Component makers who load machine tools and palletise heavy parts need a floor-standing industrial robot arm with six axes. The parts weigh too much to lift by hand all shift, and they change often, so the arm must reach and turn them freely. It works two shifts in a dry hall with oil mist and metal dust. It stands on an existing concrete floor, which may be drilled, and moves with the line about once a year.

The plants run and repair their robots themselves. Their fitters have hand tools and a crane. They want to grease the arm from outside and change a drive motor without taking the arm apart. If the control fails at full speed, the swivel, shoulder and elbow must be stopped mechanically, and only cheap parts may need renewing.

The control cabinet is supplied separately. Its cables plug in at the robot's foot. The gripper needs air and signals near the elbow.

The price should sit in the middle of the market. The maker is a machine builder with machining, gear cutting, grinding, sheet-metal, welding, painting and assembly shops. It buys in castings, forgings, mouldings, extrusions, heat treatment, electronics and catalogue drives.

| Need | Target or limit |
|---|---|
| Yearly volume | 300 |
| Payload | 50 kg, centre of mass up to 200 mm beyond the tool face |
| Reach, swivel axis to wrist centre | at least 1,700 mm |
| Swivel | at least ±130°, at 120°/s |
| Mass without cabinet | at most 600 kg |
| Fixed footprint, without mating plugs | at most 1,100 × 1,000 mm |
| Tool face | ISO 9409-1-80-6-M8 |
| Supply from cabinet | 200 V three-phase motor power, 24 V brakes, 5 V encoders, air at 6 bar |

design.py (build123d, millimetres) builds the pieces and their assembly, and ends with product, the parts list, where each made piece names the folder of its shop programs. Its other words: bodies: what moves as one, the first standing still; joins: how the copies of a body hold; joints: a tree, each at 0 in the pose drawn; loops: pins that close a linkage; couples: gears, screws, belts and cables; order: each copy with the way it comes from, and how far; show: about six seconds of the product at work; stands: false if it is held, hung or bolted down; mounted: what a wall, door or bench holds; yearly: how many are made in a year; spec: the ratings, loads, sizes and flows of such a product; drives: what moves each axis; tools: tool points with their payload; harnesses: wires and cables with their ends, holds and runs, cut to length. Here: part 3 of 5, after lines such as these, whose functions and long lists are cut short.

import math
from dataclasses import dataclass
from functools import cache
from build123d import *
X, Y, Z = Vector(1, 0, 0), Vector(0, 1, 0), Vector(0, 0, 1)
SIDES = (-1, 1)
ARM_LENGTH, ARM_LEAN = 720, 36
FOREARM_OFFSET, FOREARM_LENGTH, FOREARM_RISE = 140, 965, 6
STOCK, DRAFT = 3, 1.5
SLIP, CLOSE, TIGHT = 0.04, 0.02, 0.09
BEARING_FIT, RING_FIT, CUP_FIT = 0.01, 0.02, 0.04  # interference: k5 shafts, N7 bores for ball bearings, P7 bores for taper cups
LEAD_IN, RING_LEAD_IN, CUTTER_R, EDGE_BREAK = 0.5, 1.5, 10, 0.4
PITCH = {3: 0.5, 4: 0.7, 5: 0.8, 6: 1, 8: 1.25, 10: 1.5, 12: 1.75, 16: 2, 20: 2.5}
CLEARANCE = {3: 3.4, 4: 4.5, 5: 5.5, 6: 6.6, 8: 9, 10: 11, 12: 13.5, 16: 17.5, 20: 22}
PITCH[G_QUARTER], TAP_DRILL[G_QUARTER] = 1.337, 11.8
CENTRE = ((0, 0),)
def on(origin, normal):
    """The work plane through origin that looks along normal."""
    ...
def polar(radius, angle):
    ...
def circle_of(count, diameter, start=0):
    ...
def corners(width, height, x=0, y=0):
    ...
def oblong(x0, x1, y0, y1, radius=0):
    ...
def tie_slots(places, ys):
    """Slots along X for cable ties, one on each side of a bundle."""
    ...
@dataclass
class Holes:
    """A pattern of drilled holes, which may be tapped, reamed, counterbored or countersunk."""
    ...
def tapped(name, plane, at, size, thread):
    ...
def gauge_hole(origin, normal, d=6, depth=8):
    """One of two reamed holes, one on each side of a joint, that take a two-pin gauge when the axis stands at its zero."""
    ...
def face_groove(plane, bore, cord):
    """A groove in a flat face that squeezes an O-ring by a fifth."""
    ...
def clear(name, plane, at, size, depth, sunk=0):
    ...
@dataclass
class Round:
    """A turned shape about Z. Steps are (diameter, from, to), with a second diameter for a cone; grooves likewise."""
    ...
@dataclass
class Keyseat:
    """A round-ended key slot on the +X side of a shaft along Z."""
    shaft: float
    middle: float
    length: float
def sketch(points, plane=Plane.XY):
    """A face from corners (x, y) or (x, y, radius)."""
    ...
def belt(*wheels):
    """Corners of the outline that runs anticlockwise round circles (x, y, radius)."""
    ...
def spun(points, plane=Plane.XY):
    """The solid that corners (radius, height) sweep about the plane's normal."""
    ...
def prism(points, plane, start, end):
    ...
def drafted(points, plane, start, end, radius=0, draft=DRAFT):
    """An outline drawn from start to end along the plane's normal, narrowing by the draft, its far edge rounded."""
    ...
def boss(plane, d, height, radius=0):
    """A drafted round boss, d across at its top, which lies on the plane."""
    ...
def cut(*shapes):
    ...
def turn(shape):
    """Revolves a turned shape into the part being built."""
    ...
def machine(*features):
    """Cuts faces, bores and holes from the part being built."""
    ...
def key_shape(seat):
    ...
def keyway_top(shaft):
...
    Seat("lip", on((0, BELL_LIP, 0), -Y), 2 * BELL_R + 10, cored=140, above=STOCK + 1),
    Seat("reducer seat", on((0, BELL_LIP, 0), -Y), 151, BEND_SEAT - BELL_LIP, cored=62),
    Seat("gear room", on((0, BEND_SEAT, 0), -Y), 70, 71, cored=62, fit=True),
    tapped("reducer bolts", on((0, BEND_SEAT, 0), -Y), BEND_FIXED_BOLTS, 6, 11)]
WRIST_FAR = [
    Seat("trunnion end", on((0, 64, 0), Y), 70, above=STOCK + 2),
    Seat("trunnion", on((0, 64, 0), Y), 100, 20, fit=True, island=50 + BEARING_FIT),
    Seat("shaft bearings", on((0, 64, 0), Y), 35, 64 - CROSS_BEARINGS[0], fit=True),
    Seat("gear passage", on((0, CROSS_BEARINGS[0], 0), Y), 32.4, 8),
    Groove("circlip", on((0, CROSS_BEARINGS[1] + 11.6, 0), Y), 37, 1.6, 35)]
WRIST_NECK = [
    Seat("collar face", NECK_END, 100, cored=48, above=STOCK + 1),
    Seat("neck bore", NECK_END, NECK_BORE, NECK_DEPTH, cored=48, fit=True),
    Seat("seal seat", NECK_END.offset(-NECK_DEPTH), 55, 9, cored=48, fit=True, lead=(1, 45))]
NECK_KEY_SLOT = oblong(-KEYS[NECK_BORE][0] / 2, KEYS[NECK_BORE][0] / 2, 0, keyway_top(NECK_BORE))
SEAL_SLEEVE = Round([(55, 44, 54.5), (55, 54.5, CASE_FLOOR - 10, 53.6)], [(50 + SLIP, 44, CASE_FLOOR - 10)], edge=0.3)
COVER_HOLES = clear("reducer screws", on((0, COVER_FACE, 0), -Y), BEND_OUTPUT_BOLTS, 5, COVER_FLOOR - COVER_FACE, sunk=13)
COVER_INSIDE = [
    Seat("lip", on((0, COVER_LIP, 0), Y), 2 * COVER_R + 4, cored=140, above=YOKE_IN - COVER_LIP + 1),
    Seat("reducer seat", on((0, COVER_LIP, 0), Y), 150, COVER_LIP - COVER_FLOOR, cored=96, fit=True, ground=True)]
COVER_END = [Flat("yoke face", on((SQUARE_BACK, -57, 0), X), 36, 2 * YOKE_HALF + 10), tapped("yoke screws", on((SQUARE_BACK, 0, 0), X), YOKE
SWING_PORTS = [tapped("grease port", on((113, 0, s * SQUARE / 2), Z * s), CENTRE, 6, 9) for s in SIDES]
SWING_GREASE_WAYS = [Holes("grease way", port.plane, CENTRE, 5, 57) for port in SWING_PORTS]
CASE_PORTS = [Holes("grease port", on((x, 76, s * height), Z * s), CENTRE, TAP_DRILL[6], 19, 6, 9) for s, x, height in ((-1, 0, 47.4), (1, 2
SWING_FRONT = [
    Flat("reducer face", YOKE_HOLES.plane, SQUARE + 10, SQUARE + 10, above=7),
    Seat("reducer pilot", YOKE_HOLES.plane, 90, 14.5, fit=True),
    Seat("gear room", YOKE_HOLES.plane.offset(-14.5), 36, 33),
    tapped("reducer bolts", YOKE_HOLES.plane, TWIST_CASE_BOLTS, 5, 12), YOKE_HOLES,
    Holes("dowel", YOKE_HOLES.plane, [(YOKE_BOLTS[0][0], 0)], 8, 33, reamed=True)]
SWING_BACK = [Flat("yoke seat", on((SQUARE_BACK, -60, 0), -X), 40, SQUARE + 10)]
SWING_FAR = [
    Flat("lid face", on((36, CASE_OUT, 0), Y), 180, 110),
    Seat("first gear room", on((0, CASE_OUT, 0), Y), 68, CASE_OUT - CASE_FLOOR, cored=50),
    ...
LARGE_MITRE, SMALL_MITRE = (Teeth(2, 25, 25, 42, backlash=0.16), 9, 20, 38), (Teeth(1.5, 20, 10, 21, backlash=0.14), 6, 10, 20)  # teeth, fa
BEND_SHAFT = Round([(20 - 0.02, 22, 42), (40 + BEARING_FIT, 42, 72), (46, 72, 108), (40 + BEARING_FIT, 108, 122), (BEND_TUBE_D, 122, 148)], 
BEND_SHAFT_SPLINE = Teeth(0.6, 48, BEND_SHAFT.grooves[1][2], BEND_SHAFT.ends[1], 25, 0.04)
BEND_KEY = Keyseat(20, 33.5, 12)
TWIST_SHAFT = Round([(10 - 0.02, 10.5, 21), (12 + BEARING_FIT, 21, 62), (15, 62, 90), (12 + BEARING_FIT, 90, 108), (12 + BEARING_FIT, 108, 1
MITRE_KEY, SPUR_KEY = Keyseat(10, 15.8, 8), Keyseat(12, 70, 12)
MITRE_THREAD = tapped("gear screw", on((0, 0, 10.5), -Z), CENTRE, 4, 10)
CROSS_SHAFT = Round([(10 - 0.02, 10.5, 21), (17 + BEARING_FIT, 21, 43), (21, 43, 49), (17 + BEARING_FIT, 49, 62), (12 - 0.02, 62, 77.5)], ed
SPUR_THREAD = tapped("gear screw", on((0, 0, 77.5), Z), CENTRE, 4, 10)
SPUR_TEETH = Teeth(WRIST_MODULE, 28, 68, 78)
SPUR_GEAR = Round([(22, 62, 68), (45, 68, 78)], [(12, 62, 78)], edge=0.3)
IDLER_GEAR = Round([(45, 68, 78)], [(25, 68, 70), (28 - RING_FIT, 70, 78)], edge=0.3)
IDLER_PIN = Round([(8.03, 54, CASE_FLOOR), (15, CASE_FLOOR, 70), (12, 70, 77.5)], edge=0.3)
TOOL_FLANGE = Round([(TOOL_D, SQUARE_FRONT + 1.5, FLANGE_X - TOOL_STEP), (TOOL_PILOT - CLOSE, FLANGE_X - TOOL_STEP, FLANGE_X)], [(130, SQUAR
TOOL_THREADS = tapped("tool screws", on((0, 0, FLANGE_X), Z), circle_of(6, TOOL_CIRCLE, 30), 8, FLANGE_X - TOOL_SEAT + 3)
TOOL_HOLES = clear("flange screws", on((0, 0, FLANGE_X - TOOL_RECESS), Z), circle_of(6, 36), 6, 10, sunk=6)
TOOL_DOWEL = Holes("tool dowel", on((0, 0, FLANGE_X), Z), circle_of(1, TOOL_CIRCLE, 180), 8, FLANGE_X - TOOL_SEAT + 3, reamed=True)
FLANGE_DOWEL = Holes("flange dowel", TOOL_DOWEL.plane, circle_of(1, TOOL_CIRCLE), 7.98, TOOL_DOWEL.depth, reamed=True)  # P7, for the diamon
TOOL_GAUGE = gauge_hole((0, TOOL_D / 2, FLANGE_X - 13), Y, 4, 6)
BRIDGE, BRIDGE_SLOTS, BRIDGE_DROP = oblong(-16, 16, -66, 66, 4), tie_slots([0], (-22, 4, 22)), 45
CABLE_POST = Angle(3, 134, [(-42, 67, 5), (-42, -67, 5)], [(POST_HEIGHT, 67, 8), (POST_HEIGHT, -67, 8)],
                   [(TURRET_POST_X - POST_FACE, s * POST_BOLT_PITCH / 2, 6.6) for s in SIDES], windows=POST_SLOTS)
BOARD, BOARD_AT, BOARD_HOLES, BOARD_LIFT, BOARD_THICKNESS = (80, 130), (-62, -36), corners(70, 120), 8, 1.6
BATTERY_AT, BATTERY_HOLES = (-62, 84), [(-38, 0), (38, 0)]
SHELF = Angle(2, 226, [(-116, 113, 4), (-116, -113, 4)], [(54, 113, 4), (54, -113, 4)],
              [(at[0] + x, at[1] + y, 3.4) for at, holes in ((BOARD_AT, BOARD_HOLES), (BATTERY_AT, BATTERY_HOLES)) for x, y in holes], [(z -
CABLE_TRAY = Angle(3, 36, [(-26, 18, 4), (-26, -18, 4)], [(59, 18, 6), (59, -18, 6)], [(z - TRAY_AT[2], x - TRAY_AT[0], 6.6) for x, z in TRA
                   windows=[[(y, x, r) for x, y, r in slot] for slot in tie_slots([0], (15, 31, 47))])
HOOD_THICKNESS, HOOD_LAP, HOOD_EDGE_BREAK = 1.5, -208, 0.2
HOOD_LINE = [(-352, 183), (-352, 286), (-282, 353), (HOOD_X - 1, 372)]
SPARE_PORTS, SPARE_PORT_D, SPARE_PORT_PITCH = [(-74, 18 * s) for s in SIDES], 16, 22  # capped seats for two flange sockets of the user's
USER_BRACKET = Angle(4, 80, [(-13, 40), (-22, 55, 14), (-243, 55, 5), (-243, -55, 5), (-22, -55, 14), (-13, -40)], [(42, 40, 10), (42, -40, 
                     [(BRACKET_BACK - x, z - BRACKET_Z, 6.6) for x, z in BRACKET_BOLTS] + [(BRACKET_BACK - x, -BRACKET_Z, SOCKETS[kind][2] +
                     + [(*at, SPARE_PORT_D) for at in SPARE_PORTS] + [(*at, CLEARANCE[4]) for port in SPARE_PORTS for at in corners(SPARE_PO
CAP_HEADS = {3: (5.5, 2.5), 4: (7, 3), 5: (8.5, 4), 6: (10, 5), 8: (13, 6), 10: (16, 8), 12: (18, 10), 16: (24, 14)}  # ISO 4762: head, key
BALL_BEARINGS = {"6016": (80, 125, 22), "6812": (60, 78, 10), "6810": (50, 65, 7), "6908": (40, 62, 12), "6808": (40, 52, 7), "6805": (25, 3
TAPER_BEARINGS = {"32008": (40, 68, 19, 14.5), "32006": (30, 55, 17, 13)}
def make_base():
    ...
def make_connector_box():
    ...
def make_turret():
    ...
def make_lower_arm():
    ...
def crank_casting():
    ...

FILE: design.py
def make_crank():
    with BuildPart() as crank:
        add(crank_casting())
        machine(*CRANK_INSIDE, *CRANK_OUTSIDE, *LINK_PADS, CRANK_GAUGE)
    return crank.part


@cache
def link_rod_casting():
    half, top = ROD_WIDTH / 2, ROD_HALF + STOCK
    edge = [(30, half + 6), (95, half + 4, 20), (112, half, 20), (ARM_LENGTH - 112, half, 20), (ARM_LENGTH - 95, half + 4, 20), (ARM_LENGTH - 30, half + 6)]
    pad = [(ARM_LENGTH / 2 + x, half + y, 20) for x, y in ROD_PAD]
    with BuildPart() as rod:
        for side in SIDES:
            add(drafted(edge + [(x, -y, *r) for x, y, *r in (edge[:3] + pad + edge[3:])[::-1]], Plane.XY, 0, side * ROD_THICKNESS / 2, 5, draft=4))
        add(spun([(21, 0), (23, -top), (38, -top), (LOWER_EYE_R, 0), (38, top), (23, top)]))
        with Locations((ARM_LENGTH, 0)):
            add(spun([(21, 0), (23, -top), (38, -top), (40, -18, 3), (ROD_EYE_R - 0.6, -18, 5), (ROD_EYE_R, 0), (ROD_EYE_R - 0.6, 18, 5), (40, 18, 3), (38, top), (23, top)]))
    return rod.part


def make_link_rod():
    with BuildPart() as rod:
        add(link_rod_casting())
        machine(*rod_cuts(1), *rod_cuts(-1), *ROD_PORT_SEATS, *ROD_GREASE_WAYS, *ROD_PORTS)
    return rod.part


@cache
def elbow_housing_skin():
    axis = on((0, 0, FOREARM_OFFSET), X)
    with BuildPart() as housing:
        for side in SIDES:
            add([drafted(GEARBOX_UPPER, SIDE, 0, side * UPPER_HALF, 5), drafted(GEARBOX_LOWER, SIDE, 0, side * LOWER_HALF, 5), drafted(LUG_OUTLINE, SIDE, 0, side * (LUG_OUT - 3), 5)])
            add([drafted(oblong(x - 11, x + 11, 230, 250, 5), SIDE, 0, side * 34, 3) for x in (-52, 62)])
            add([boss(on((x, side * (PAD_Y + STOCK), z), Y * side), 22, 12) for x, z in PADS] + [boss(on((0, side * (LUG_OUT + STOCK), 0), Y * side), 92, 10)])
            add([drafted(oblong(x - 9, x + 9, PADS[2][1], z), SIDE, side * (LOWER_HALF - 4), side * (PAD_Y - 1)) for x, z in PADS[:2]])
        add(spun([(0, 10), (62, 10), (RING_D / 2 - 1, 66, 10), (RING_D / 2 - 1, GEARBOX_FRONT + STOCK), (0, GEARBOX_FRONT + STOCK)], axis))
    return housing.part

@cache
def elbow_housing_casting():
    axis, pin = on((0, 0, FOREARM_OFFSET), X), on((TAIL_PIN[0], 0, TAIL_PIN[1]), Y)
    with BuildPart() as housing:
        add(elbow_housing_skin())
        with BuildPart():
            add(drafted(TAIL_OUTLINE, SIDE, -TAIL_IN, -TAIL_OUT, 4))
            add(prism(TAIL_GUSSET, Plane.XY, 28, 70) & prism(TAIL_OUTLINE, SIDE, -TAIL_IN, 70))
            cut(Rot(0, -TAIL_RAMP_ANGLE, 0) * prism(TAIL_RAMP, Plane.YZ, -320, 80), spun(TAIL_DISH, pin), spun(TAIL_EAR_ROOM, ABOUT_Y))
            cut(Pos(pin.origin) * Rot(0, TAIL_ROD_ANGLE, 0) * prism(TAIL_ROD_ROOM, Plane.YZ, 40, 220))
            cut(spun(TAIL_HOLLOW, TAIL_HOLLOW_AXIS), boss(on(TAIL_HOLLOW_AXIS.origin, Y), 22, 60))
        add(drafted(TAIL_BLEND, SIDE, -TAIL_IN - 4, 6 - LOWER_HALF))
        add(drafted(oblong(30, GEARBOX_FRONT - 2, FOREARM_OFFSET - 9, FOREARM_OFFSET + 9, 3), SIDE, 50, -POINTER_Y + 2))
        add(drafted(BRACKET_EAR, SIDE, 54, LUG_OUT - 4, 2))
        add(boss(GEARBOX_DRAINS[0].plane, 24, 30))
        add([boss(on((x, -BRACKET_SEAT - STOCK, z), -Y), 16, 10) for x, z in BRACKET_BOLTS])
        extrude(sketch(oblong(-LUG_IN, LUG_IN, -80, 42, 12), Plane.YZ), 130, both=True, mode=Mode.SUBTRACT)
        add(drafted([(x, z, 5) for x, z in corners(40, 30, TRAY_AT[0], TRAY_AT[2] - 13)], SIDE, -TAIL_IN - 14, STOCK - TRAY_AT[1]))
        # The gear room, parted by the web that carries the roll gear
        with BuildPart(mode=Mode.SUBTRACT):
            extrude(sketch(oblong(8 - UPPER_HALF, UPPER_HALF - 8, 110, 236, 8), Plane.YZ.offset(GEARBOX_BACK + 12)), 122)
            extrude(sketch(oblong(11 - LOWER_HALF, LOWER_HALF - 11, 71, 149, 8), Plane.YZ.offset(GEARBOX_BACK + 12)), 82)
            add(spun([(0, 12), (52, 12), (74, 50, 6), (74, 66, 4), (61, 74), (61, 100), (0, 100)], axis))
            extrude(sketch(corners(300, 600), Plane.YZ.offset(GEARBOX_WEB[0])), GEARBOX_WEB[1] - GEARBOX_WEB[0] - 2, mode=Mode.SUBTRACT)
            cut(spun(oblong(0, 44, GEARBOX_WEB[0], GEARBOX_WEB[1] + STOCK), axis))
            add(spun(oblong(0, 33, -30, 20), axis))
            add([spun(oblong(0, 32, -20, 20), on((GEARBOX_BACK, y, FOREARM_OFFSET + z), X)) for y, z in WRIST_MOTORS_AT])
        # Each lug is a grease room, closed toward the cable slot.
        for side in SIDES:
            add(boss(on((0, side * (LUG_IN - 2), 0), -Y * side), 58, 4))
            cut(spun([(0, LUG_IN + 6), (28.5, LUG_IN + 6, 3), (29.5, 90), (0, 90)], on((0, 0, 0), Y * side)))
    return housing.part


def make_elbow_housing():
    with BuildPart() as housing:
        add(elbow_housing_casting())
        machine(*HOUSING_FRONT, *HOUSING_REAR, *housing_side_cuts(-1), *housing_side_cuts(1), *POINTER_CUTS, GEARBOX_PORTS, *GEARBOX_DRAINS, *LUG_PORTS)
    return housing.part


@cache
def forearm_root_casting():
    low, high = ROOT_FACE - 5 - STOCK, ROOT_END + STOCK
    with BuildPart() as root:
        revolve(sketch([(0, low), (41, low), (42, ROOT_FACE - STOCK), (ROOT_D / 2 - 0.3, ROOT_FACE - STOCK), (ROOT_D / 2, ROOT_FACE + 4), (ROOT_D / 2 - 0.3, ROOT_FLANGE, 2), (51, ROOT_FLANGE, 3), (48, 275, 100), (41, 325, 60), (40.4, high), (0, high)], Plane.XZ), Axis.Z)
        rib = prism(ROOT_RIB, SIDE, -ROOT_RIB_WIDTH, ROOT_RIB_WIDTH) & drafted(oblong(0, 80, -ROOT_RIB_WIDTH / 2 - 2, ROOT_RIB_WIDTH / 2 + 2), Plane.XY, ROOT_FLANGE - 1, ROOT_END, draft=1.2)
        with PolarLocations(0, 4):
            add(rib)
        cut(spun(ROOT_CORE))
    return root.part


def make_forearm_root():
    with BuildPart() as root:
        add(forearm_root_casting())
        machine(*ROOT_REAR, *ROOT_FRONT, ROOT_HOLES, ROOT_GAUGE)
    return root.part


@cache
def wrist_housing_skin():
    end = NOSE_SHOULDER - FOREARM_LENGTH - STOCK
    with BuildPart() as housing:
        add(spun([(0, BELL_LIP - STOCK), (BELL_R, BELL_LIP - STOCK), (BELL_R, -30, 5), (DRUM_R, -25, 4), (DRUM_R, 46, 3), (29, 47), (28, 67), (0, 68)], ABOUT_Y))
        add(spun([(0, end), (COLLAR_R, end), (COLLAR_R, end + 27, 6), (NECK_R, end + 34, 6), (NECK_R, 0), (0, 0)], ABOUT_X))
    return housing.part


@cache
def wrist_housing_casting():
    with BuildPart() as housing:
        add(wrist_housing_skin())
        cut(spun([(0, -70), (72, -70), (72, BEND_SEAT - STOCK), (32, BEND_SEAT - STOCK), (32, 26), (0, 26)], ABOUT_Y))
        # The neck's core has a waist for the seal, and a pocket in which the keyway runs out
        cut(spun([(0, -200), (28, -200), (28, -64), (24.5, -62), (24.5, -51.5), (28, -50), (28, 0), (0, 0)], ABOUT_X))
        extrude(sketch(oblong(-8, 8, 0, keyway_top(NECK_BORE) + 1, 2), Plane.YZ.offset(NECK_END.origin.X + NECK_KEYWAY - 1)), 5, mode=Mode.SUBTRACT)
    return housing.part


def make_wrist_housing():
    with BuildPart() as housing:
        add(wrist_housing_casting())
        machine(*WRIST_NEAR, *WRIST_FAR, *WRIST_NECK, *COLLAR_HOLES, *BELL_GREASE_WAYS, *BELL_PORTS, BELL_GAUGE)
        extrude(sketch(NECK_KEY_SLOT, Plane.YZ.offset(NECK_END.origin.X)), NECK_KEYWAY, mode=Mode.SUBTRACT)
    return housing.part


@cache
def wrist_cover_casting():
    yoke = oblong(30, SQUARE_BACK + STOCK, -YOKE_HALF, YOKE_HALF, 4)
    with BuildPart() as cover:
        add([drafted(yoke, SIDE, -YOKE_OUT - 4, -YOKE_OUT, 3), drafted(yoke, SIDE, -YOKE_OUT - 4, -YOKE_IN)])
        add(spun([(0, COVER_FACE), (56, COVER_FACE), (57, COVER_FACE + 2), (COVER_R - 0.5, COVER_FACE + 12, 4), (COVER_R, YOKE_OUT + 4), (COVER_R - 0.4, COVER_LIP + STOCK), (0, COVER_LIP + STOCK)], ABOUT_Y))
        cut(spun([(0, COVER_FACE + 9), (48, COVER_FACE + 9, 4), (51, COVER_FLOOR + STOCK), (71, COVER_FLOOR + STOCK), (72, COVER_LIP + STOCK), (79, COVER_LIP + STOCK), (80, -30), (0, -30)], ABOUT_Y))
    return cover.part


def make_wrist_cover():
    with BuildPart() as cover:
        add(wrist_cover_casting())
        machine(*COVER_INSIDE, COVER_HOLES, *COVER_END, YOKE_THREADS, COVER_GAUGE)
    return cover.part


@cache
def swing_body_casting():
    half, parting = SQUARE / 2, CASE_IN + 3
    with BuildPart() as body:
        extrude(sketch([(-half, 1.6 - half, SQUARE_CORNER), (parting, -half - 1), (half, -half, SQUARE_CORNER - 2), (half, half, SQUARE_CORNER - 2), (parting, half + 1), (-half, half - 1.6, SQUARE_CORNER)], Plane.YZ.offset(90)), 60)
        extrude(sketch([(SQUARE_BACK - 1.5, -half - 1), (SQUARE_FRONT + STOCK, -half - 1), (SQUARE_FRONT + 6, parting), (SQUARE_FRONT + 5, half + 1), (SQUARE_BACK - 3, half + 1), (SQUARE_BACK - 4, parting)]), 90, both=True, mode=Mode.INTERSECT)
        add([drafted(CASE_OUTLINE, SIDE, -parting, -CASE_OUT - STOCK), drafted(CASE_OUTLINE, SIDE, -parting, -CASE_IN, 2)])
        add(drafted(belt((2 * SPUR_PITCH, 0, 26), (112, -24, 8), (112, 24, 8)), SIDE, -parting, 23, 5))
        cut(spun([(0, 40), (27, 40), (26, parting), (28, 95), (0, 95)], ABOUT_Y))
    return body.part


def make_swing_body():
    with BuildPart() as body:
        add(swing_body_casting())
        machine(*SWING_FRONT, *SWING_BACK, *SWING_FAR, *SWING_GREASE_WAYS, *SWING_PORTS, *CASE_PORTS, SWING_GAUGE)
    return body.part


# ================================================================ tubes, turned and milled pieces
def skid_tube(length, *cuts):
    half = TUBE / 2
    with BuildPart() as tube:
        extrude(sketch(oblong(-half, half, 0, TUBE, TUBE_CORNER), Plane.YZ), length / 2, both=True)
        extrude(sketch(oblong(TUBE_WALL - half, half - TUBE_WALL, TUBE_WALL, TUBE - TUBE_WALL, TUBE_CORNER - TUBE_WALL), Plane.YZ), length / 2, both=True, mode=Mode.SUBTRACT)
        machine(*cuts)
    return tube.part


def make_skid_rail():
    with BuildPart() as rail:
        add(skid_tube(RAIL_LENGTH, RAIL_HOLES))
        chamfer(rail.faces().filter_by(Plane.YZ).edges(), EDGE_BREAK)
    return rail.part


def make_skid_cross_tube():
    return skid_tube(CROSS_LENGTH, *CROSS_HOLES)


def turned(shape, *cuts, keyseats=()):
    with BuildPart() as piece:
        turn(shape)
        machine(*cuts)
        for seat in keyseats:
            cut(key_shape(seat))
    return piece.part


def gear(shape, teeth, *cuts, keyed=0, spline=None, keyseat=None):
    low, high = shape.ends
    with BuildPart() as wheel:
        turn(shape)
        hob(teeth)
        machine(*cuts)
        if keyed:
            keyway(keyed, low, high)
        if spline:
            extrude(sketch(spline.socket(), Plane.XY.offset(low)), high - low, mode=Mode.SUBTRACT)
        if keyseat:
            cut(key_shape(keyseat))
    return wheel.part


def make_skid_bush():
    return turned(SKID_BUSH, BUSH_THREAD)


def make_anchor_sleeve():
    return turned(ANCHOR_SLEEVE)


def make_cable_pipe():
    return turned(CABLE_PIPE)


def make_pipe_bush():
    return turned(PIPE_BUSH)


def make_stop_block():
    with BuildPart() as block:
        extrude(sketch(STOP_BLOCK), STOP_BAR)
        machine(*STOP_SEATS, STOP_HOLES, STOP_DOWEL_HOLES)
    return block.part


def make_crush_tube():
    return turned(CRUSH_TUBE, CRUSH_HOLE)


def make_stop_pad():
    return turned(STOP_PAD)


def make_stop_dog():
    with BuildPart() as dog:
        extrude(sketch(corners(DOG_WIDTH, DOG_HEIGHT)), DOG_DEPTH)
        machine(DOG_HOLES, *DOG_THREADS)
    return dog.part


def make_centre_gear():
    return gear(CENTRE_GEAR, CENTRE_TEETH, CENTRE_GEAR_HOLES)


def make_swivel_pinion():
    return gear(SWIVEL_PINION, SWIVEL_PINION_TEETH, keyed=SWIVEL_MOTOR.shaft)


def make_motor_plate():
    return turned(MOTOR_PLATE, PLATE_HOLES, PLATE_THREADS, *PLATE_PORTS)


def make_bearing_retainer():
    return turned(RETAINER, RETAINER_HOLES)


def make_rod_pin():
    with BuildPart() as pin:
        turn(ROD_PIN)
        machine(PIN_KEY_HOLE)
        extrude(sketch(hexagon(PIN_KEY), Plane.XY.offset(ROD_PIN.ends[0])), PIN_KEY_DEPTH, mode=Mode.SUBTRACT)
    return pin.part


def make_pin_bush():
    return turned(PIN_BUSH)


def make_pin_washer():
    return turned(PIN_WASHER)


def make_pin_spacer():
    return turned(PIN_SPACER)


def make_preload_ring():
    return turned(PRELOAD_RING)


def make_elbow_trunnion():
    return turned(TRUNNION, TRUNNION_HOLES, TRUNNION_RECESS)


def make_end_pinion():
    return gear(END_PINION, END_PINION_TEETH, keyed=WRIST_MOTOR.shaft)


def make_middle_pinion():
    return gear(MIDDLE_PINION, MIDDLE_PINION_TEETH, keyed=WRIST_MOTOR.shaft)


def make_roll_wheel():
    return gear(ROLL_WHEEL, WHEEL_TEETH["J4"], keyseat=ROLL_KEY)


def make_bend_wheel():
    return gear(BEND_WHEEL, WHEEL_TEETH["J5"], spline=BEND_SPLINES[0])


def make_twist_wheel():
    return gear(TWIST_WHEEL, WHEEL_TEETH["J6"], spline=TWIST_SPLINE)


def splined_tube(shape, splines, *cuts):
    with BuildPart() as tube:
        turn(shape)
        for spline in splines:
            hob(spline)
        machine(*cuts)
    return tube.part


def cross_pin_hole(d, z):
    return Holes("cross pin", on((d / 2, 0, z), X), CENTRE, 4, d + 2)


def make_bend_drive_tube():
    return splined_tube(BEND_TUBE, BEND_SPLINES)


def make_twist_drive_tube():
    return splined_tube(TWIST_TUBE, [TWIST_SPLINE], cross_pin_hole(TWIST_TUBE_D, FOREARM_LENGTH - CROSS_PIN_AT))


def make_spline_sleeve():
    with BuildPart() as sleeve:
        turn(SPLINE_SLEEVE)
        cut(prism(BEND_SPLINES[1].socket(), Plane.XY, *SLEEVE_SPAN))
    return sleeve.part


def make_forearm_tube():
    return turned(FOREARM_TUBE)


def make_forearm_nose():
    with BuildPart() as nose:
        turn(FOREARM_NOSE)
        machine(*NOSE_THREADS)
        cut(Rot(0, 0, NOSE_KEY_TURN) * key_shape(NOSE_KEY))
    return nose.part


def make_seal_sleeve():
    return turned(SEAL_SLEEVE)


def make_bend_shaft():
    with BuildPart() as shaft:
        turn(BEND_SHAFT)
        cut(key_shape(BEND_KEY))
        hob(BEND_SHAFT_SPLINE)
    return shaft.part


def make_twist_shaft():
    return turned(TWIST_SHAFT, MITRE_THREAD, cross_pin_hole(12, CROSS_PIN_AT), keyseats=[MITRE_KEY])


def make_cross_shaft():
    return turned(CROSS_SHAFT, MITRE_THREAD, SPUR_THREAD, keyseats=[MITRE_KEY, SPUR_KEY])


def make_wrist_spur_gear():
    return gear(SPUR_GEAR, SPUR_TEETH, keyed=SPUR_KEY.shaft)


def make_idler_gear():
    return gear(IDLER_GEAR, SPUR_TEETH)


def make_idler_pin():
    return turned(IDLER_PIN, SPUR_THREAD)

def make_tool_flange():
    return turned(TOOL_FLANGE, TOOL_THREADS, TOOL_HOLES, TOOL_DOWEL, FLANGE_DOWEL, TOOL_GAUGE)


# ================================================================ sheet metal and the board
def pierce(holes, plane, depth):
    for x, y, d in holes:
        cut(Solid.make_cylinder(d / 2, depth, plane.shift_origin(plane.from_local_coords((x, y)))))


def flat_plate(outline, thickness, holes, windows=()):
    with BuildPart() as plate:
        extrude(sketch(outline), thickness)
        pierce(holes, Plane.XY, thickness)
        for window in windows:
            extrude(sketch(window), thickness, mode=Mode.SUBTRACT)
    return plate.part


CONNECTOR_PLATE = oblong(-BOX_HALF - 2, BOX_HALF + 2, BOX_LOW - 2, BOX_HIGH + 2, 10), PLATE_THICKNESS, [(x, y, 5.5) for x, y in PLATE_SCREWS] + [(x, y, d + 0.4) for x, y, d in SOCKETS.values()] + [(*EARTH_STUD, 6.6)]
CABLE_BRIDGE = BRIDGE, PLATE_THICKNESS, [(0, s * POST_BOLT_PITCH / 2, 6.6) for s in SIDES], BRIDGE_SLOTS
CABLE_RAIL = oblong(CROSS_BARS[0] - 9, CROSS_BARS[1] + 9, -42, 32, 8), PLATE_THICKNESS, [(z, y, 5.5) for z, y in CABLE_RAIL_SCREWS] + [(*ARM_EARTH, 6.6)], tie_slots(RAIL_TIES, (-36, -14, 5))
MAST_TIES = {"encoders": (-26, MAST_TOP), "power": (-48, MAST_TOP), "signal": (-70, MAST_TOP), "signal down": (-128, MAST_SIDE), "power down": (-150, MAST_SIDE)}
MAST_SLOTS = [oblong(y - 2.5, y + 2.5, z - 6, z + 6, 1) for y, z in sorted({(y + 11 * s, z) for y, z in MAST_TIES.values() for s in SIDES})]
CABLE_MAST = [(-208, 484, 4), (-170, 484, 20), (-8, 576, 6), (-8, 604, 6), (-92, 604, 20), (-208, 548, 4)], MAST_THICKNESS, [(y, z, 6.6) for y, z in MAST_BOLTS], MAST_SLOTS
ARM_COVER_PLATE = ARM_COVER, PLATE_THICKNESS, [(y, z, 5.5) for y, z in ARM_COVER_SCREWS]
GEAR_LID = CASE_OUTLINE, PLATE_THICKNESS, [(x, z, 4.5) for x, z in CASE_SCREWS]
GASKET, GASKET_SQUEEZE = 1, 0.2
LID_GASKET = CASE_OUTLINE, GASKET, GEAR_LID[2], [belt((0, 0, 34), (2 * SPUR_PITCH, 0, 25))]
ROLL_POINTER = [(x, y, 2) for x, y in corners(POINTER_LENGTH, POINTER_WIDTH)], PLATE_THICKNESS, [(x, y, 4.5) for x, y in POINTER_HOLES]
TRUNNION_SHIM = [(x, y, CAP_D / 2 - 1) for x, y in corners(CAP_D - 1, CAP_D - 1)], SHIM, [(0, 0, TRUNNION_D + 0.5)] + [(x, y, CLEARANCE[6]) for x, y in TRUNNION_BOLTS]


def make_connector_plate():
    return flat_plate(*CONNECTOR_PLATE)


def make_cable_bridge():
    return flat_plate(*CABLE_BRIDGE)


def make_cable_rail():
    return flat_plate(*CABLE_RAIL)


def make_cable_mast():
    return flat_plate(*CABLE_MAST)


def make_arm_cover():
    return flat_plate(*ARM_COVER_PLATE)


def make_gear_lid():
    return flat_plate(*GEAR_LID)


def make_lid_gasket():
    return flat_plate(*LID_GASKET)


def make_roll_pointer():
    return flat_plate(*ROLL_POINTER)


def make_trunnion_shim():
    return flat_plate(*TRUNNION_SHIM)


def make_junction_board():
    return flat_plate(corners(*BOARD), BOARD_THICKNESS, [(x, y, 3.2) for x, y in BOARD_HOLES])


def angle_bracket(a):
    t, half = a.thickness, a.width / 2
    upright = Plane((0, 0, 0), x_dir=Z, z_dir=-X)
    with BuildPart() as bracket:
        extrude(sketch([(-2 * t, 0), (0, 0, 2 * t), (0, 2 * t), (-t, 2 * t), (-t, t, t), (-2 * t, t)], SIDE), half, both=True)
        extrude(sketch([(-2 * t, half), *a.foot, (-2 * t, -half)]), t)
        extrude(sketch([(2 * t, half), *a.upright, (2 * t, -half)], upright), t)
        pierce(a.foot_holes, Plane.XY, t)
        pierce(a.upright_holes, upright, t)
        for window in a.windows:
            extrude(sketch(window, upright), t, mode=Mode.SUBTRACT)
    return bracket.part


def make_cable_post():
    return angle_bracket(CABLE_POST)


def make_cable_tray():
    return angle_bracket(CABLE_TRAY)


def make_board_shelf():
    return angle_bracket(SHELF)


def make_user_bracket():
    return angle_bracket(USER_BRACKET)


def hood_side():
    """The outline of a side wall, from its bend forward."""
    (back, low), (_, knee), ridge, top = HOOD_LINE
    start = back + 2 * HOOD_THICKNESS
    return [(start, low), (HOOD_LAP, low, 4), (HOOD_LAP, top[1] + 9, 4), top, ridge, (start + 2, knee + 5), (start + 2, knee - 3), (start, knee - 3)]


def make_hood():
    t, ((back, low), (_, knee), *_) = HOOD_THICKNESS, HOOD_LINE
    runs = [(Vector(*b) - Vector(*a)).normalized() for a, b in zip(HOOD_LINE, HOOD_LINE[1:])]
    normals = [Vector(run.Y, -run.X) for run in runs]
    inner = [Vector(*p) + (a + b) * (t / (1 + a.dot(b))) for p, a, b in zip(HOOD_LINE, normals[:1] + normals, normals + normals[-1:])]
    section = [(*p, 2 * t * (0 < k < 3)) for k, p in enumerate(HOOD_LINE)] + [(p.X, p.Y, t * (0 < k < 3)) for k, p in enumerate(inner)][::-1]
    with BuildPart() as hood:
        extrude(sketch(section, SIDE), HOOD_HALF - t, both=True)
        for s in SIDES:
            bend = [(back, s * (HOOD_HALF - t)), (back, s * (HOOD_HALF + t), 2 * t), (back + 2 * t, s * (HOOD_HALF + t)), (back + 2 * t, s * HOOD_HALF), (back + t, s * HOOD_HALF, t), (back + t, s * (HOOD_HALF - t))]
            extrude(sketch(bend, Plane.XY.offset(low)), knee - 3 - low)
            add(prism(hood_side(), SIDE, s * HOOD_HALF, s * (HOOD_HALF + t)))
        pierce([(x, z, 6.6) for x, z in HOOD_BOLTS], SIDE.offset(-150), 300)
        cut_faces = hood.faces().filter_by(GeomType.PLANE).filter_by(lambda f: 2 * f.area < t * f.outer_wire().length)
        chamfer(cut_faces.edges().filter_by(lambda e: e.length > 10), HOOD_EDGE_BREAK)
    return hood.part


# ================================================================ bought units
def hexagon(flats):
    return circle_of(6, flats / math.cos(math.pi / 6))


def socket_stub(motor, socket):
    """A motor's threaded receptacle, which points along its -Y."""
    z, height, d = socket
    return spun([(0, 0.3 * motor.square), (d / 2 + 2, 0.3 * motor.square), (d / 2 + 2, height - 7), (d / 2, height - 7), (d / 2, height), (0, height)], on((0, 0, z), -Y))


@cache
def motor_parts(m):
    """An AC servo motor: stator housing, rotor with its key, holding brake, encoder."""
    drum, brake, split, collar = 0.22 * m.square, 0.29 * m.square, 0.7 * m.body, m.shaft / 2 + 3
    clipped = lambda reach: sketch(circle_of(4, 2 * math.sqrt(2) * reach))
    with BuildPart() as housing:
        extrude(sketch(corners(m.square, m.square)), m.body)
        with BuildPart(mode=Mode.INTERSECT):
            extrude(clipped(m.bolt_circle / 2 + 1.1 * m.bolt), m.flange)
            barrel, bell = m.bolt_circle / 2 - m.bolt / 3, 0.49 * m.square
            add(spun([(0, 0), (barrel, 0), (barrel, 0.88 * m.body, m.square / 50), (bell, 0.88 * m.body), (bell - 1, m.body, m.square / 40), (0, m.body)]))
        cut(prism(corners(2 * m.square, 2 * m.square), Plane.XY, split - 4, split - 3) - prism(corners(m.square - 1.6, m.square - 1.6), Plane.XY, 0, m.body))  # the seam of the end bell
        pierce([(x, y, 2.2 * m.bolt) for x, y in m.bolts], Plane.XY.offset(m.flange), m.body)
        pierce([(x, y, CLEARANCE[m.bolt]) for x, y in m.bolts], Plane.XY, m.flange)
        add([spun([(0, -5), (m.spigot / 2 - 0.6, -5), ((m.spigot - SLIP) / 2, -4.4), ((m.spigot - SLIP) / 2, 0), (0, 0)]), socket_stub(m, m.power)])
        cut(spun(oblong(m.spigot / 2 - 1.6, m.spigot / 2 + 1, -3.4, -0.6)))
        cut(spun([(0, -5), (collar + 0.04, -5), (collar + 0.04, m.flange), (drum + 0.8, m.flange), (drum + 0.8, split), (brake, split), (brake, m.body), (0, m.body)]))
    with BuildPart() as rotor:
        turn(Round([(m.shaft - 0.02, -m.reach, -m.collar), (2 * collar, -m.collar, m.flange + 0.1), (2 * drum, m.flange + 0.1, split - 0.1), (m.shaft, split - 0.1, m.body + 14)]))
        add(key_shape(Keyseat(m.shaft, -(m.reach + m.collar) / 2, m.reach - m.collar - 7)))
        machine(shaft_thread(m))
    with BuildPart() as holding_brake:
        turn(Round([(2 * brake, split, m.body)], [(m.shaft + 0.2, split, m.body)]))
    with BuildPart() as encoder:
        revolve(sketch([(0, m.body), (m.cap / 2 + 2, m.body), (m.cap / 2 + 2, m.body + 6, 1), (m.cap / 2, m.body + 6), (m.cap / 2 - 1.5, m.length, m.cap / 14), (0, m.length)], Plane.XZ), Axis.Z)
        add([socket_stub(m, m.signal), spun(oblong(0, m.signal[2] / 2 + 2, 0, 0.31 * m.square), on((0, 0, m.signal[0]), -Y))])
        cut(spun(oblong(0, m.shaft / 2 + 0.1, m.body, m.body + 15)))
    return {"housing": housing.part, "rotor": rotor.part, "brake": holding_brake.part, "encoder": encoder.part}


def shaft_thread(motor):
    return tapped("end screw", on((0, 0, -motor.reach), -Z), CENTRE, 6 if motor.shaft < 20 else 8, 20)


REDUCERS = {
    "Swivel reducer": ("hollow cycloidal reducer 345 x 75, 35 to 1, 1960 N m, with main bearings", {
        "case": (Round([(SWIVEL_PILOT - SLIP, 12, 34), (345, 34, 60), (SWIVEL_PILOT - 2 * SLIP, 60, 75)], [(250.1, 12, 24), (270.1, 24, 62), (250.1, 62, 75)], [(SWIVEL_PILOT - 4.8, 64, 68)]), [tapped("turret", on((0, 0, 60), Z), SWIVEL_CASE_BOLTS, 12, 26)], 11900),
        "carrier": (Round([(250 - SLIP, 0, 24.05), (270, 24.05, 61.95), (250, 61.95, 75)], [(72, 0, 20), (112.1, 20, 39.95), (120.1, 39.95, 55.05), (112.1, 55.05, 75)]), [clear("base", on((0, 0, 75), Z), SWIVEL_CARRIER_BOLTS, 12, 75, sunk=20), face_groove(on((0, 0, 0), -Z), 225, 3), Holes("grease passage", on((0, 0, 75), Z), [GREASE_DUCT], 6, 76)], 24500),
        "input": (Round([(112, 20.1, 40), (120, 40, 55), (112, 55, 80), (110 - SLIP, 80, 97)], [(72, 20.1, 97)]), [tapped("gear", on((0, 0, 97), Z), CENTRE_GEAR_HOLES.at, 6, 14)], 3400)}),
    "Shoulder reducer": ("cycloidal reducer 238 x 85, 156 to 1, 1600 N m, with main bearings", {
        "case": (Round([(REDUCER_PILOT - CLOSE, 10, 30), (238, 30, PLATE_FOOT), (REDUCER_PILOT - SLIP, PLATE_FOOT, 85)], [(170.1, 10, 24), (186.1, 24, 66), (170.1, 66, 85)], [(REDUCER_PILOT - 4.8, 70, 74)]), [clear("cheek", on((0, 0, PLATE_FOOT), Z), SHOULDER_CASE_BOLTS, 10, 25), Holes("dowel", on((0, 0, 30), -Z), [polar(SHOULDER_CASE_R, -CASE_DOWEL_ANGLE)], 10, 11)], 7600),
        "carrier": (Round([(CARRIER_PILOT - CLOSE, 0, 8), (170, 8, 24.05), (186, 24.05, 65.95), (170, 65.95, 85)], [(0, 0, 34), (50.1, 34, 85)]), [clear("link", on((0, 0, 85), Z), SHOULDER_CARRIER_BOLTS, 12, 85, sunk=13), *[face_groove(on((0, 0, 0), -Z), bore, 2) for bore in (90, 137)], Holes("dowel", on((0, 0, 0), -Z), [(x, -y) for x, y in CARRIER_DOWELS], 8, 11)], 12600),
        "input": (Round([(50, 34.1, 106)], [(0, 34.1, 56), (SHOULDER_MOTOR.shaft, 56, 106)]), [], 750)}),
    "Roll reducer": ("hollow cycloidal reducer 190 x 68, 89 to 1, 410 N m, with main bearings for a tilting moment of 1850 N m, 3700 in a stop", {
        "case": (Round([(ROLL_PILOT - CLOSE, -6, 0), (RING_D, 0, 60)], [(60.1, -6, 2), (146.1, 2, 6), (152.1, 6, 18), (146.1, 18, 38), (152.1, 38, 50), (146.1, 50, 60)], [(ROLL_PILOT - 3.2, -4.2, -1.4)], edge=1), [clear("housing", on((0, 0, 60), Z), ROLL_CASE_BOLTS, 8, 60, sunk=9), gauge_hole((-RING_D / 2, 0, 52), -X)], 4600),
        "output": (Round([(146, 3, 6.05), (152, 6.05, 17.95), (146, 17.95, 38.05), (152, 38.05, 49.95), (146, 49.95, 62)], [(60.1, 3, 50), (ROOT_PILOT, 50, 62)]), [tapped("forearm", on((0, 0, 62), Z), ROOT_HOLES.at, 8, 20)], 5000),
        "input": (Round([(60, -14, 50)], [(ROLL_KEY.shaft, -14, 50)]), [], 600)}),
    "Bend reducer": ("strain wave reducer, flat unit 40 with input shaft, 80 to 1, 220 N m, with crossed roller bearing", {
        "case": (Round([(70 - SLIP, 37, 42), (120, 42, 57), (126, 57, 69), (120, 69, 74)], [(44, 37, 43), (30.1, 43, 74)], [(66.8, 38.2, 41)]), [clear("housing", on((0, 0, 74), Z), BEND_FIXED_BOLTS, 6, 32, sunk=6.5)], 1600),
        "output": (Round([(150 - SLIP, 50, 76)], [(120.1, 50, 56.95), (126.1, 56.95, 69.05), (120.1, 69.05, 74.5), (0, 74.5, 76)]),
                   [tapped("cover", on((0, 0, 76), Z), BEND_OUTPUT_BOLTS, 5, 12), Holes("access", on((0, 0, 76), Z), BEND_FIXED_BOLTS, 12, 2), face_groove(on((0, 0, 76), Z), 124, 2)], 1200),
        "input": (Round([(20 - 0.02, 25.5, 42), (30, 42, 73)]), [tapped("gear", on((0, 0, 25.5), -Z), CENTRE, 6, 18)], 200)}),
    "Twist reducer": ("strain wave reducer, flat unit 32 with input shaft, 80 to 1, 120 N m, with crossed roller bearing", {
        "case": (Round([(90 - SLIP, -14, 0), (126, 0, 16)], [(24.1, -14, -8), (80.1, -8, 2), (102.1, 2, 9), (100.1, 9, 16)], [(86.8, -8, -5.2)]), [clear("swing body", on((0, 0, 16), Z), TWIST_CASE_BOLTS, 5, 16, sunk=5.5)], 750),
        "output": (Round([(80, -7, 2.05), (102, 2.05, 8.95), (100 - SLIP, 8.95, 20)], [(24.1, -7, 6), (0, 6, 20)]), [tapped("flange", on((0, 0, 20), Z), TOOL_HOLES.at, 6, 14), Holes("dowel", on((0, 0, 20), Z), FLANGE_DOWEL.at, 8, 12)], 900),
        "input": (Round([(10 - 0.02, -38.5, -28), (15, -28, -16), (24, -16, 5.9)], edge=0.3), [tapped("gear", on((0, 0, -38.5), -Z), CENTRE, 4, 10)], 100)})}


@cache
def make_reducer(name, part):
    shape, holes, _ = REDUCERS[name][1][part]
    with BuildPart() as piece:
        turn(shape)
        machine(*holes)
        if part == "input":
            if name == "Shoulder reducer":
                keyway(SHOULDER_MOTOR.shaft, *shape.inside[1][1:])
            if name == "Roll reducer":
                keyway(ROLL_KEY.shaft, *shape.ends)
            if name == "Bend reducer":
                add(key_shape(BEND_KEY))
            if name == "Twist reducer":
                add(Pos(0, 0, 2 * SPUR_PITCH - SQUARE_FRONT) * key_shape(MITRE_KEY))
    return piece.part


def make_mitre_gear(teeth, face, bore, hub):
    """A stock straight mitre gear; the apex of its pitch cone is the origin."""
    r, m, s = teeth.module * teeth.count / 2, teeth.module, math.sqrt(0.5)
    small = 1 - face * s / r
    tip, foot = (r + m * s, r - m * s), (r - 2 * m * s, r + 2 * m * s)
    crest = r + 0.5 * m
    recess = min(foot[0] * small, bore / 2 + 6)
    flank = [(q * math.cos(a), q * math.sin(a)) for q, half in teeth.flank(teeth.count / s) for a in [math.pi * s / teeth.count - math.radians(half)]]
    flank.append((flank[-1][0] + m, flank[-1][1] + 0.7 * m))
    gap = [Vector(u * s, side * v, 2 * r - u * s) for side in SIDES for u, v in flank[::side]]
    with BuildPart() as mitre:
        revolve(sketch([(bore / 2, teeth.start), (recess - 0.5, teeth.start), (recess, foot[1] * small), (tip[0] * small, tip[1] * small), (crest, crest * tip[1] / tip[0]), (crest, 2 * r - crest), foot,
                        (hub / 2, foot[1] + 1), (hub / 2, teeth.end), (bore / 2, teeth.end)], Plane.XZ), Axis.Z)
        slot = Solid.make_loft([Wire.make_polygon([p * k for p in gap]) for k in (small - 0.03, 1.05)], ruled=True)
        with PolarLocations(0, teeth.count):
            cut(slot)
        keyway(bore, teeth.start, teeth.end)
    return mitre.part


def make_bearing_ring(number, ring):
    if number in TAPER_BEARINGS:
        d, outer, width, cup = TAPER_BEARINGS[number]
        low, high = outer / 2 - 5.6, outer / 2 - 1.9
        section = {"outer": [(low, 0), (outer / 2, 0, 1), (outer / 2, cup), (high, cup)],
                   "inner": [(d / 2, 0), (d / 2 + 3, 0), (d / 2 + 3, 1), (low + (high - low) / cup - 0.04, 1), (high - 0.04, cup), (d / 2 + 7, cup + 1.5), (d / 2 + 7, width), (d / 2, width, 1)]}[ring]
    else:
        d, outer, width = BALL_BEARINGS[number]
        land, ball, pitch = 0.14 * (outer - d), 0.15 * (outer - d), (d + outer) / 4
        track = lambda play: [(d / 2 + land + play, width / 2 - 0.7 * ball + play), (pitch - ball + play, width / 2), (d / 2 + land + play, width / 2 + 0.7 * ball - play)]
        section = {"outer": [(outer / 2 - land, 0), (outer / 2 - 0.3, 0), (outer / 2, 0.3), (outer / 2, width - 0.3), (outer / 2 - 0.3, width), (outer / 2 - land, width), (outer / 2 - land, width - 0.4),
                             (d / 2 + land + 0.04, width - 0.4), *track(0.04)[::-1], (d / 2 + land + 0.04, 0.4), (outer / 2 - land, 0.4)],
                   "inner": [(d / 2, 0.3), (d / 2 + 0.3, 0), (d / 2 + land, 0), *track(0), (d / 2 + land, width), (d / 2 + 0.3, width), (d / 2, width - 0.3)]}[ring]
    return revolved(section)


def revolved(section):
    with BuildPart() as piece:
        revolve(sketch(section, Plane.XZ), Axis.Z)
    return piece.part


def make_lip_seal(d, outer, width, dust_lip):
    r, big = d / 2, outer / 2
    return revolved([*[(r + 0.8, 1.8), (r, 0.7), (r, 0.3)] * dust_lip, (r + 0.8, 0), (big, 0), (big, width), (big - 1.5, width), (big - 1.5, 1.5), (r + 2.2, 1.5), (r + 2.2, width - 1), (r + 0.8, width - 1), (r, width - 2), (r, width - 2.6)])


def make_end_cap(d, width):
    return revolved([(0, 0), (d / 2, 0, 0.6), (d / 2, width), (d / 2 - 2, width), (d / 2 - 2, 2), (0, 2)])


def make_o_ring(bore, cord):
    with BuildPart() as ring:
        Torus((bore + cord) / 2, cord / 2)
    return ring.part


def make_circlip(inner, outer, thickness):
    with BuildPart() as clip:
        revolve(sketch(oblong(inner / 2, outer / 2, 0, thickness), Plane.XZ), Axis.Z, 335)
    return clip.part


def make_key(width, height, length):
    with BuildPart() as key:
        with BuildSketch(Plane.YZ):
            SlotOverall(length, width, rotation=90)
        extrude(amount=height)
    return key.part


def make_pin(d, length, bore=0):
    return turned(Round([(d, 0, length)], [(bore, 0, length)] if bore else (), edge=0.3))


def make_diamond_pin(d):
    """A locating pin: its round m6 shank stands on z = 0, and its head, below, is relieved to two lands that face along Y."""
    head, relief = d - DIAMOND_PLAY, [(DIAMOND_LAND / 2, -d), (DIAMOND_LAND / 2, -0.48 * d), (0.36 * d, 0), (DIAMOND_LAND / 2, 0.48 * d), (DIAMOND_LAND / 2, d), (d, d), (d, -d)]
    with BuildPart() as pin:
        turn(Round([(head - 2, -DIAMOND_HEAD, 2 - DIAMOND_HEAD, head), (head, 2 - DIAMOND_HEAD, 0), (d + BEARING_FIT, 0, DIAMOND_SHANK)]))
        for s in SIDES:
            extrude(sketch([(s * x, y) for x, y in relief]), -DIAMOND_HEAD, mode=Mode.SUBTRACT)
    return pin.part


def socket_head(section, key, top, depth):
    with BuildPart() as screw:
        revolve(sketch(section, Plane.XZ), Axis.Z)
        extrude(sketch(hexagon(key), Plane.XY.offset(top - depth)), depth, mode=Mode.SUBTRACT)
    return screw.part


def shank(d, length):
    return [(0, -length), (0.42 * d, -length), (d / 2, 0.08 * d - length)]


def make_cap_screw(d, length):
    head, key = CAP_HEADS[d]
    return socket_head([*shank(d, length), (d / 2, 0), (head / 2, 0), (head / 2, 0.9 * d), (head / 2 - 0.1 * d, d), (0, d)], key, d, 0.55 * d)


def make_washer_screw(d, length, washer):
    head, key = CAP_HEADS[d]
    return socket_head([*shank(d, length), (d / 2, 0), (washer / 2, 0), (washer / 2, d / 3), (head / 2, d / 3), (head / 2, d), (0, d)], key, d, d / 2)


def make_countersunk_screw(d, length):
    return socket_head([*shank(d, length), (d / 2, -0.62 * d), (1.12 * d, 0), (0, 0)], 0.625 * d, 0, 0.45 * d)


def make_set_screw(d, length):
    return socket_head([*shank(d, length), (d / 2, 0), (0, 0)], d / 2, 0, 0.4 * d)


def make_screw_plug(d, length, head):
    return socket_head([*shank(d, length), (d / 2, 0), (head / 2, 0), (head / 2, 3), (0, 3)], round(0.45 * d), 3, 4)


def hexagon_part(flats, height, bore=0, stud=0, length=0, blind=0):
    """A nut, a hexagon bolt or a standoff."""
    with BuildPart() as piece:
        extrude(sketch(hexagon(flats)), height)
        if stud:
            revolve(sketch([*shank(stud, length), (stud / 2, 0), (0, 0)], Plane.XZ), Axis.Z)
        if bore:
            pierce([(0, 0, bore)], Plane.XY.offset(height - (blind or height)), height)
    return piece.part


def make_stud(d, length):
    return turned(Round([(d, -length, 0)], edge=1))


def make_eye_bolt():
    """DIN 580, M16."""
    with BuildPart() as eye:
        revolve(sketch([*shank(16, 27), (8, 0), (17.5, 0), (17.5, 5), (11, 12), (0, 12)], Plane.XZ), Axis.Z)
        with Locations(SIDE.location * Pos(0, 32)):
            Torus(25, 6.5)
    return eye.part


def make_grease_nipple():
    """DIN 71412 A, M6."""
    with BuildPart() as nipple:
        extrude(sketch(hexagon(7)), 3)
        revolve(sketch([*shank(6, 5.5), (3, 0), (3, 3), (2.45, 4.4), (2.45, 5.8), (3.25, 6.8), (3.25, 7.9), (1.6, 10.5), (0, 10.5)], Plane.XZ), Axis.Z)
    return nipple.part


def make_funnel_nipple():
    """DIN 3405 A, M6."""
    with BuildPart() as nipple:
        extrude(sketch(hexagon(7)), 3)
        revolve(sketch([*shank(6, 5.5), (3, 0), (0, 0)], Plane.XZ), Axis.Z)
        revolve(sketch([(0, 1.5), (2.8, 3), (0, 3)], Plane.XZ), Axis.Z, mode=Mode.SUBTRACT)
    return nipple.part


def make_buffer(height):
    return revolved([*shank(8, 10), (4, 0), (16, 0), (15, height, height / 4), (0, height)])


def make_grommet():
    r = GROMMET_HOLE / 2
    return revolved([(13, -TURRET_WALL - 3, 1), (r + 3, -TURRET_WALL - 3, 1), (r + 3, -TURRET_WALL), (r, -TURRET_WALL), (r, 0), (r + 3, 0), (r + 3, 3, 1), (13, 3, 1)])


def make_blanking_cap():
    """Its barb snaps behind the bracket"""
    r, back = SPARE_PORT_D / 2 - 0.05, -USER_BRACKET.thickness
    return revolved([(r - 1.2, back - 3), (r - 0.4, back - 3), (r + 0.5, back - 0.6), (r + 0.5, back), (r, back), (r, 0), (r + 3, 0), (r + 2, 9, 2), (0, 9), (0, 7.5), (r - 1.2, 7.5)])


def plug_sizes(d):
    """Height and reach of the cable outlet of the elbow plug for a receptacle of this thread."""
    return (40, 42) if d > 20 else (11, 20)


def make_elbow_plug(d):
    rise, reach = plug_sizes(d)
    with BuildPart() as plug:
        revolve(sketch([(d / 2, -6), (d / 2 + 3.5, -6), (d / 2 + 3.5, d / 5), (d / 2 + 1, d / 5), (d / 2 + 1, rise + d / 2, 0.4 * d), (0, rise + d / 2), (0, 0), (d / 2, 0)], Plane.XZ), Axis.Z)
        add(spun([(0, 0), (0.36 * d, 0), (0.36 * d, 0.7 * reach), (0.44 * d, 0.7 * reach), (0.44 * d, reach, 1.5), (0, reach)], on((0, 0, rise), X)))
    return plug.part


def make_bulkhead(d):
    """A panel socket or air union: its collar lies on z = 0, its thread goes through the panel."""
    return revolved([(0, -14), (d / 2, -14), (d / 2, 0), (d / 2 + 5, 0), (d / 2 + 5, 4), (d / 2 + 1, 4), (d / 2 + 1, 8 + d / 2), (d / 2 - 2, 8 + d / 2), (d / 2 - 2, 6), (0, 6)])


def make_battery():
    with BuildPart() as battery:
        extrude(sketch(oblong(-44, 44, -12, 12, 4)), 2)
        extrude(sketch(oblong(-30, 30, -16, 16, 4)), 30)
        pierce([(x, y, 3.4) for x, y in BATTERY_HOLES], Plane.XY, 2)
    return battery.part


# ================================================================ parts list
ORANGE, BLACK, BLACKENED, STEEL = "#e2560f paint", "black paint", "blackened steel", "ground steel"
IRON, ALLOY, MILD, SHEET, C45, CRMO = "ductile iron", "aluminium A356", "mild steel S235", "steel DC01", "steel C45", "alloy steel 42CrMo4"  # the aluminium links are heat-treated to T6
STRONG = "structural steel S355"
PIECES, MAKERS = {}, {}


def thread(d, start, end, male=True, pitch=None):
    ends = [p if isinstance(p, tuple) else (0, 0, p) for p in (start, end)]
    return {"male": male, "d": d, "pitch": pitch or PITCH[d], "from": ends[0], "to": ends[1]}


def made(name, maker, material, finish, **more):
    PIECES[name], MAKERS[name] = {"folder": name.lower().replace(" ", "_"), "material": material, "finish": finish, **more}, (maker,)


def bought(name, sold_as, maker, material=None, finish=None, grams=None, **more):
    facts = {"bought": sold_as, "material": material, "finish": finish, "grams": grams, **more}
    PIECES[name], MAKERS[name] = {word: fact for word, fact in facts.items() if fact}, maker
    return name


made("Skid rail", make_skid_rail, MILD, BLACK)
made("Anchor sleeve", make_anchor_sleeve, MILD, BLACK)
made("Skid cross tube", make_skid_cross_tube, MILD, BLACK)
made("Skid bush", make_skid_bush, MILD, BLACK)
made("Base", make_base, IRON, ORANGE)
made("Cable pipe", make_cable_pipe, C45, STEEL)
made("Pipe bush", make_pipe_bush, "acetal (POM)", "black plastic")
made("Cable bridge", make_cable_bridge, STRONG, "zinc steel")
made("Connector box", make_connector_box, ALLOY, ORANGE)
made("Connector plate", make_connector_plate, SHEET, ORANGE)
made("Stop block", make_stop_block, C45, ORANGE)
made("Crush tube", make_crush_tube, MILD, BLACKENED)
made("Stop pad", make_stop_pad, "aluminium 1050-H14", "aluminium", threads=[thread(*STOP_PAD_THREAD)])
made("Stop dog", make_stop_dog, C45, BLACKENED)
made("Centre gear", make_centre_gear, CRMO, STEEL)
made("Swivel pinion", make_swivel_pinion, CRMO, STEEL)
made("Turret", make_turret, IRON, ORANGE)
made("Cable post", make_cable_post, STRONG, ORANGE)
made("Cable mast", make_cable_mast, STRONG, ORANGE)
made("Board shelf", make_board_shelf, SHEET, ORANGE)
made("Junction board", make_junction_board, "FR4", "green plastic")
made("Hood", make_hood, SHEET, ORANGE)
made("Motor plate", make_motor_plate, "aluminium 6061-T6", ORANGE)
made("Lower arm", make_lower_arm, ALLOY, ORANGE)
made("Cable rail", make_cable_rail, SHEET, "zinc steel")
made("Arm cover", make_arm_cover, SHEET, ORANGE)
made("Crank", make_crank, IRON, ORANGE)
made("Bearing retainer", make_bearing_retainer, C45, ORANGE)
made("Link rod", make_link_rod, IRON, ORANGE)
made("Rod pin", make_rod_pin, CRMO, STEEL, threads=[thread(*ROD_PIN_THREAD)])
made("Preload ring", make_preload_ring, CRMO, STEEL)
made("Pin spacer", make_pin_spacer, CRMO, STEEL)
made("Pin bush", make_pin_bush, CRMO, STEEL)
made("Pin washer", make_pin_washer, CRMO, BLACKENED)
made("Elbow housing", make_elbow_housing, ALLOY, ORANGE)
made("Elbow trunnion", make_elbow_trunnion, CRMO, BLACKENED)
made("Trunnion shim", make_trunnion_shim, SHEET, STEEL)
made("Cable tray", make_cable_tray, STRONG, ORANGE)
made("User bracket", make_user_bracket, STRONG, ORANGE)
made("Roll pointer", make_roll_pointer, SHEET, BLACKENED)
made("End pinion", make_end_pinion, CRMO, STEEL)
made("Middle pinion", make_middle_pinion, CRMO, STEEL)
made("Roll wheel", make_roll_wheel, CRMO, STEEL)
made("Bend wheel", make_bend_wheel, CRMO, STEEL)
made("Twist wheel", make_twist_wheel, CRMO, STEEL)
made("Bend drive tube", make_bend_drive_tube, CRMO, STEEL)

made("Twist drive tube", make_twist_drive_tube, CRMO, STEEL)
made("Spline sleeve", make_spline_sleeve, CRMO, STEEL)
made("Forearm root", make_forearm_root, "cast steel", ORANGE)
made("Forearm tube", make_forearm_tube, STRONG, ORANGE)
made("Forearm nose", make_forearm_nose, STRONG, ORANGE)
made("Wrist housing", make_wrist_housing, ALLOY, ORANGE)
made("Seal sleeve", make_seal_sleeve, CRMO, STEEL)
made("Bend shaft", make_bend_shaft, CRMO, STEEL)
made("Twist shaft", make_twist_shaft, CRMO, STEEL)
made("Cross shaft", make_cross_shaft, CRMO, STEEL)
made("Wrist spur gear", make_wrist_spur_gear, CRMO, STEEL)
made("Idler gear", make_idler_gear, CRMO, STEEL)
made("Idler pin", make_idler_pin, CRMO, STEEL)
made("Wrist cover", make_wrist_cover, ALLOY, ORANGE)
made("Swing body", make_swing_body, ALLOY, ORANGE)
made("Lid gasket", make_lid_gasket, "rubber NBR", "black rubber")
made("Gear lid", make_gear_lid, SHEET, ORANGE)
made("Tool flange", make_tool_flange, C45, BLACKENED)

MOTORS = {"Swivel motor": (SWIVEL_MOTOR, "3 kW, 14 N m", 16000), "Shoulder motor": (SHOULDER_MOTOR, "4.5 kW, 21 N m", 21000), "Wrist motor": (WRIST_MOTOR, "1 kW, 3.2 N m", 4000)}
for name, (motor, rating, grams) in MOTORS.items():
    receptacle = lambda z, height, d: [thread(d, (0, 6 - height, z), (0, -height, z), pitch=1)]
    for part, share, finish, threads in (("housing", 0.68, BLACK, receptacle(*motor.power)), ("rotor", 0.16, STEEL, shaft_thread(motor).threads()), ("brake", 0.11, "grey steel", []), ("encoder", 0.05, BLACK, receptacle(*motor.signal))):
        bought(f"{name} {part}", f"AC servo motor 200 V {rating}, with 24 V brake and absolute encoder", (lambda m, p: motor_parts(m)[p], motor, part), "steel", finish, grams * share, threads=threads)
for name, (sold_as, parts) in REDUCERS.items():
    for part, (_, holes, grams) in parts.items():
        bought(f"{name} {part}", sold_as, (make_reducer, name, part), "steel", BLACKENED if part == "case" else STEEL, grams, threads=[t for h in holes if isinstance(h, Holes) for t in h.threads()])
for number, (d, outer, width, *taper) in {**BALL_BEARINGS, **TAPER_BEARINGS}.items():
    for ring in ("inner", "outer"):
        kind = f"taper roller bearing {number}" if taper else f"sealed ball bearing {number}-2RS" + " C4" * (number == "6016")
        bought(f"Bearing {number} {ring} ring", f"{kind}, {d} x {outer} x {width}", (make_bearing_ring, number, ring), "bearing steel 100Cr6", STEEL, round((outer ** 2 - d ** 2) * width / 230 * (0.74 if (ring == "inner") == bool(taper) else 0.26)))
bought("Large mitre gear", "stock mitre gear, module 2, 25 teeth, hardened, bore 20", (make_mitre_gear, *LARGE_MITRE), "steel", STEEL, 150)
bought("Small mitre gear", "stock mitre gear, module 1.5, 20 teeth, hardened, bore 10", (make_mitre_gear, *SMALL_MITRE), "steel", STEEL, 30)
bought("Anchor rod", f"ROD M12x{STUD_LENGTH}", (make_stud, 12, STUD_LENGTH))  # it goes on for 110, bonded into the floor
bought("Anchor nut", "ISO4032 M12", (hexagon_part, 18, 10.8, 12), finish=BLACKENED)
bought("Foot bolt", "ISO4017 M20x55", (hexagon_part, 30, 12.5, 0, 20, 55), finish=BLACKENED)
bought("Pin lock nut", "prevailing-torque lock nut ISO 7042 M20", (hexagon_part, 30, 20, 20), "steel", BLACKENED, 70, threads=[thread(20, 0, 20, False)])
bought("Nut M6", "ISO4032 M6", (hexagon_part, 10, 5.2, 6))
bought("Nut M3", "ISO4032 M3", (hexagon_part, 5.5, 2.4, 3))
bought("Bridge standoff", f"hexagon standoff M6 x {BRIDGE_DROP}, male and female", (hexagon_part, 10, BRIDGE_DROP, 6, 6, 9, 14), "steel", "zinc steel", 28, threads=[thread(6, -9, 0), thread(6, BRIDGE_DROP - 14, BRIDGE_DROP, False)])
bought("Board standoff", f"hexagon standoff M3 x {BOARD_LIFT}, male and female", (hexagon_part, 5.5, BOARD_LIFT, 3, 3, 6, 6), "brass", "brass", 2, threads=[thread(3, -6, 0), thread(3, BOARD_LIFT - 6, BOARD_LIFT, False)])
bought("Lifting eye", "eye bolt DIN580 M16, 700 kg, steel C15E, zinc-plated", (make_eye_bolt,), "forged steel C15E", "#5d5a4c paint", 273, threads=[thread(16, -27, 0)])
bought("Grease nipple", "straight cone-head lubricating nipple M6 x 1", (make_grease_nipple,), "steel", "zinc steel", 3, threads=[thread(6, -5.5, 0)])
for name, finish in (("Grease plug", BLACKENED), ("Bright plug", "zinc steel")):
    bought(name, "screw plug M6 with sealing collar", (make_screw_plug, 6, 6, 11), "steel", finish, 3, threads=[thread(6, -6, 0)])
bought("Grease extension", f"lubrication extension M6 x 1, taper male and female, {GREASE_EXTENSION} long", (hexagon_part, 8, GREASE_EXTENSION, 6, 6, 7, 9), "steel", "zinc steel", 5, threads=[thread(6, -7, 0), thread(6, GREASE_EXTENSION - 9, GREASE_EXTENSION, False)])
bought("Swivel grease pipe", f"lubrication extension M6 x 1, taper male and female, {SWIVEL_PIPE} long", (hexagon_part, 8, SWIVEL_PIPE, 6, 6, 7, 9), "steel", "zinc steel", 25, threads=[thread(6, -7, 0), thread(6, SWIVEL_PIPE - 9, SWIVEL_PIPE, False)])
bought("Funnel nipple", "flush funnel-type lubricating nipple M6 x 1", (make_funnel_nipple,), "steel", "zinc steel", 2, threads=[thread(6, -5.5, 0)])
bought("Flush plug", "ISO4026 M6x6", (make_set_screw, 6, 6), finish=ORANGE)
bought("Shim 50", f"shim ring DIN 988 50 x 62 x {SHIM}", (revolved, oblong(25, 31, 0, SHIM)), "steel", STEEL, 7)
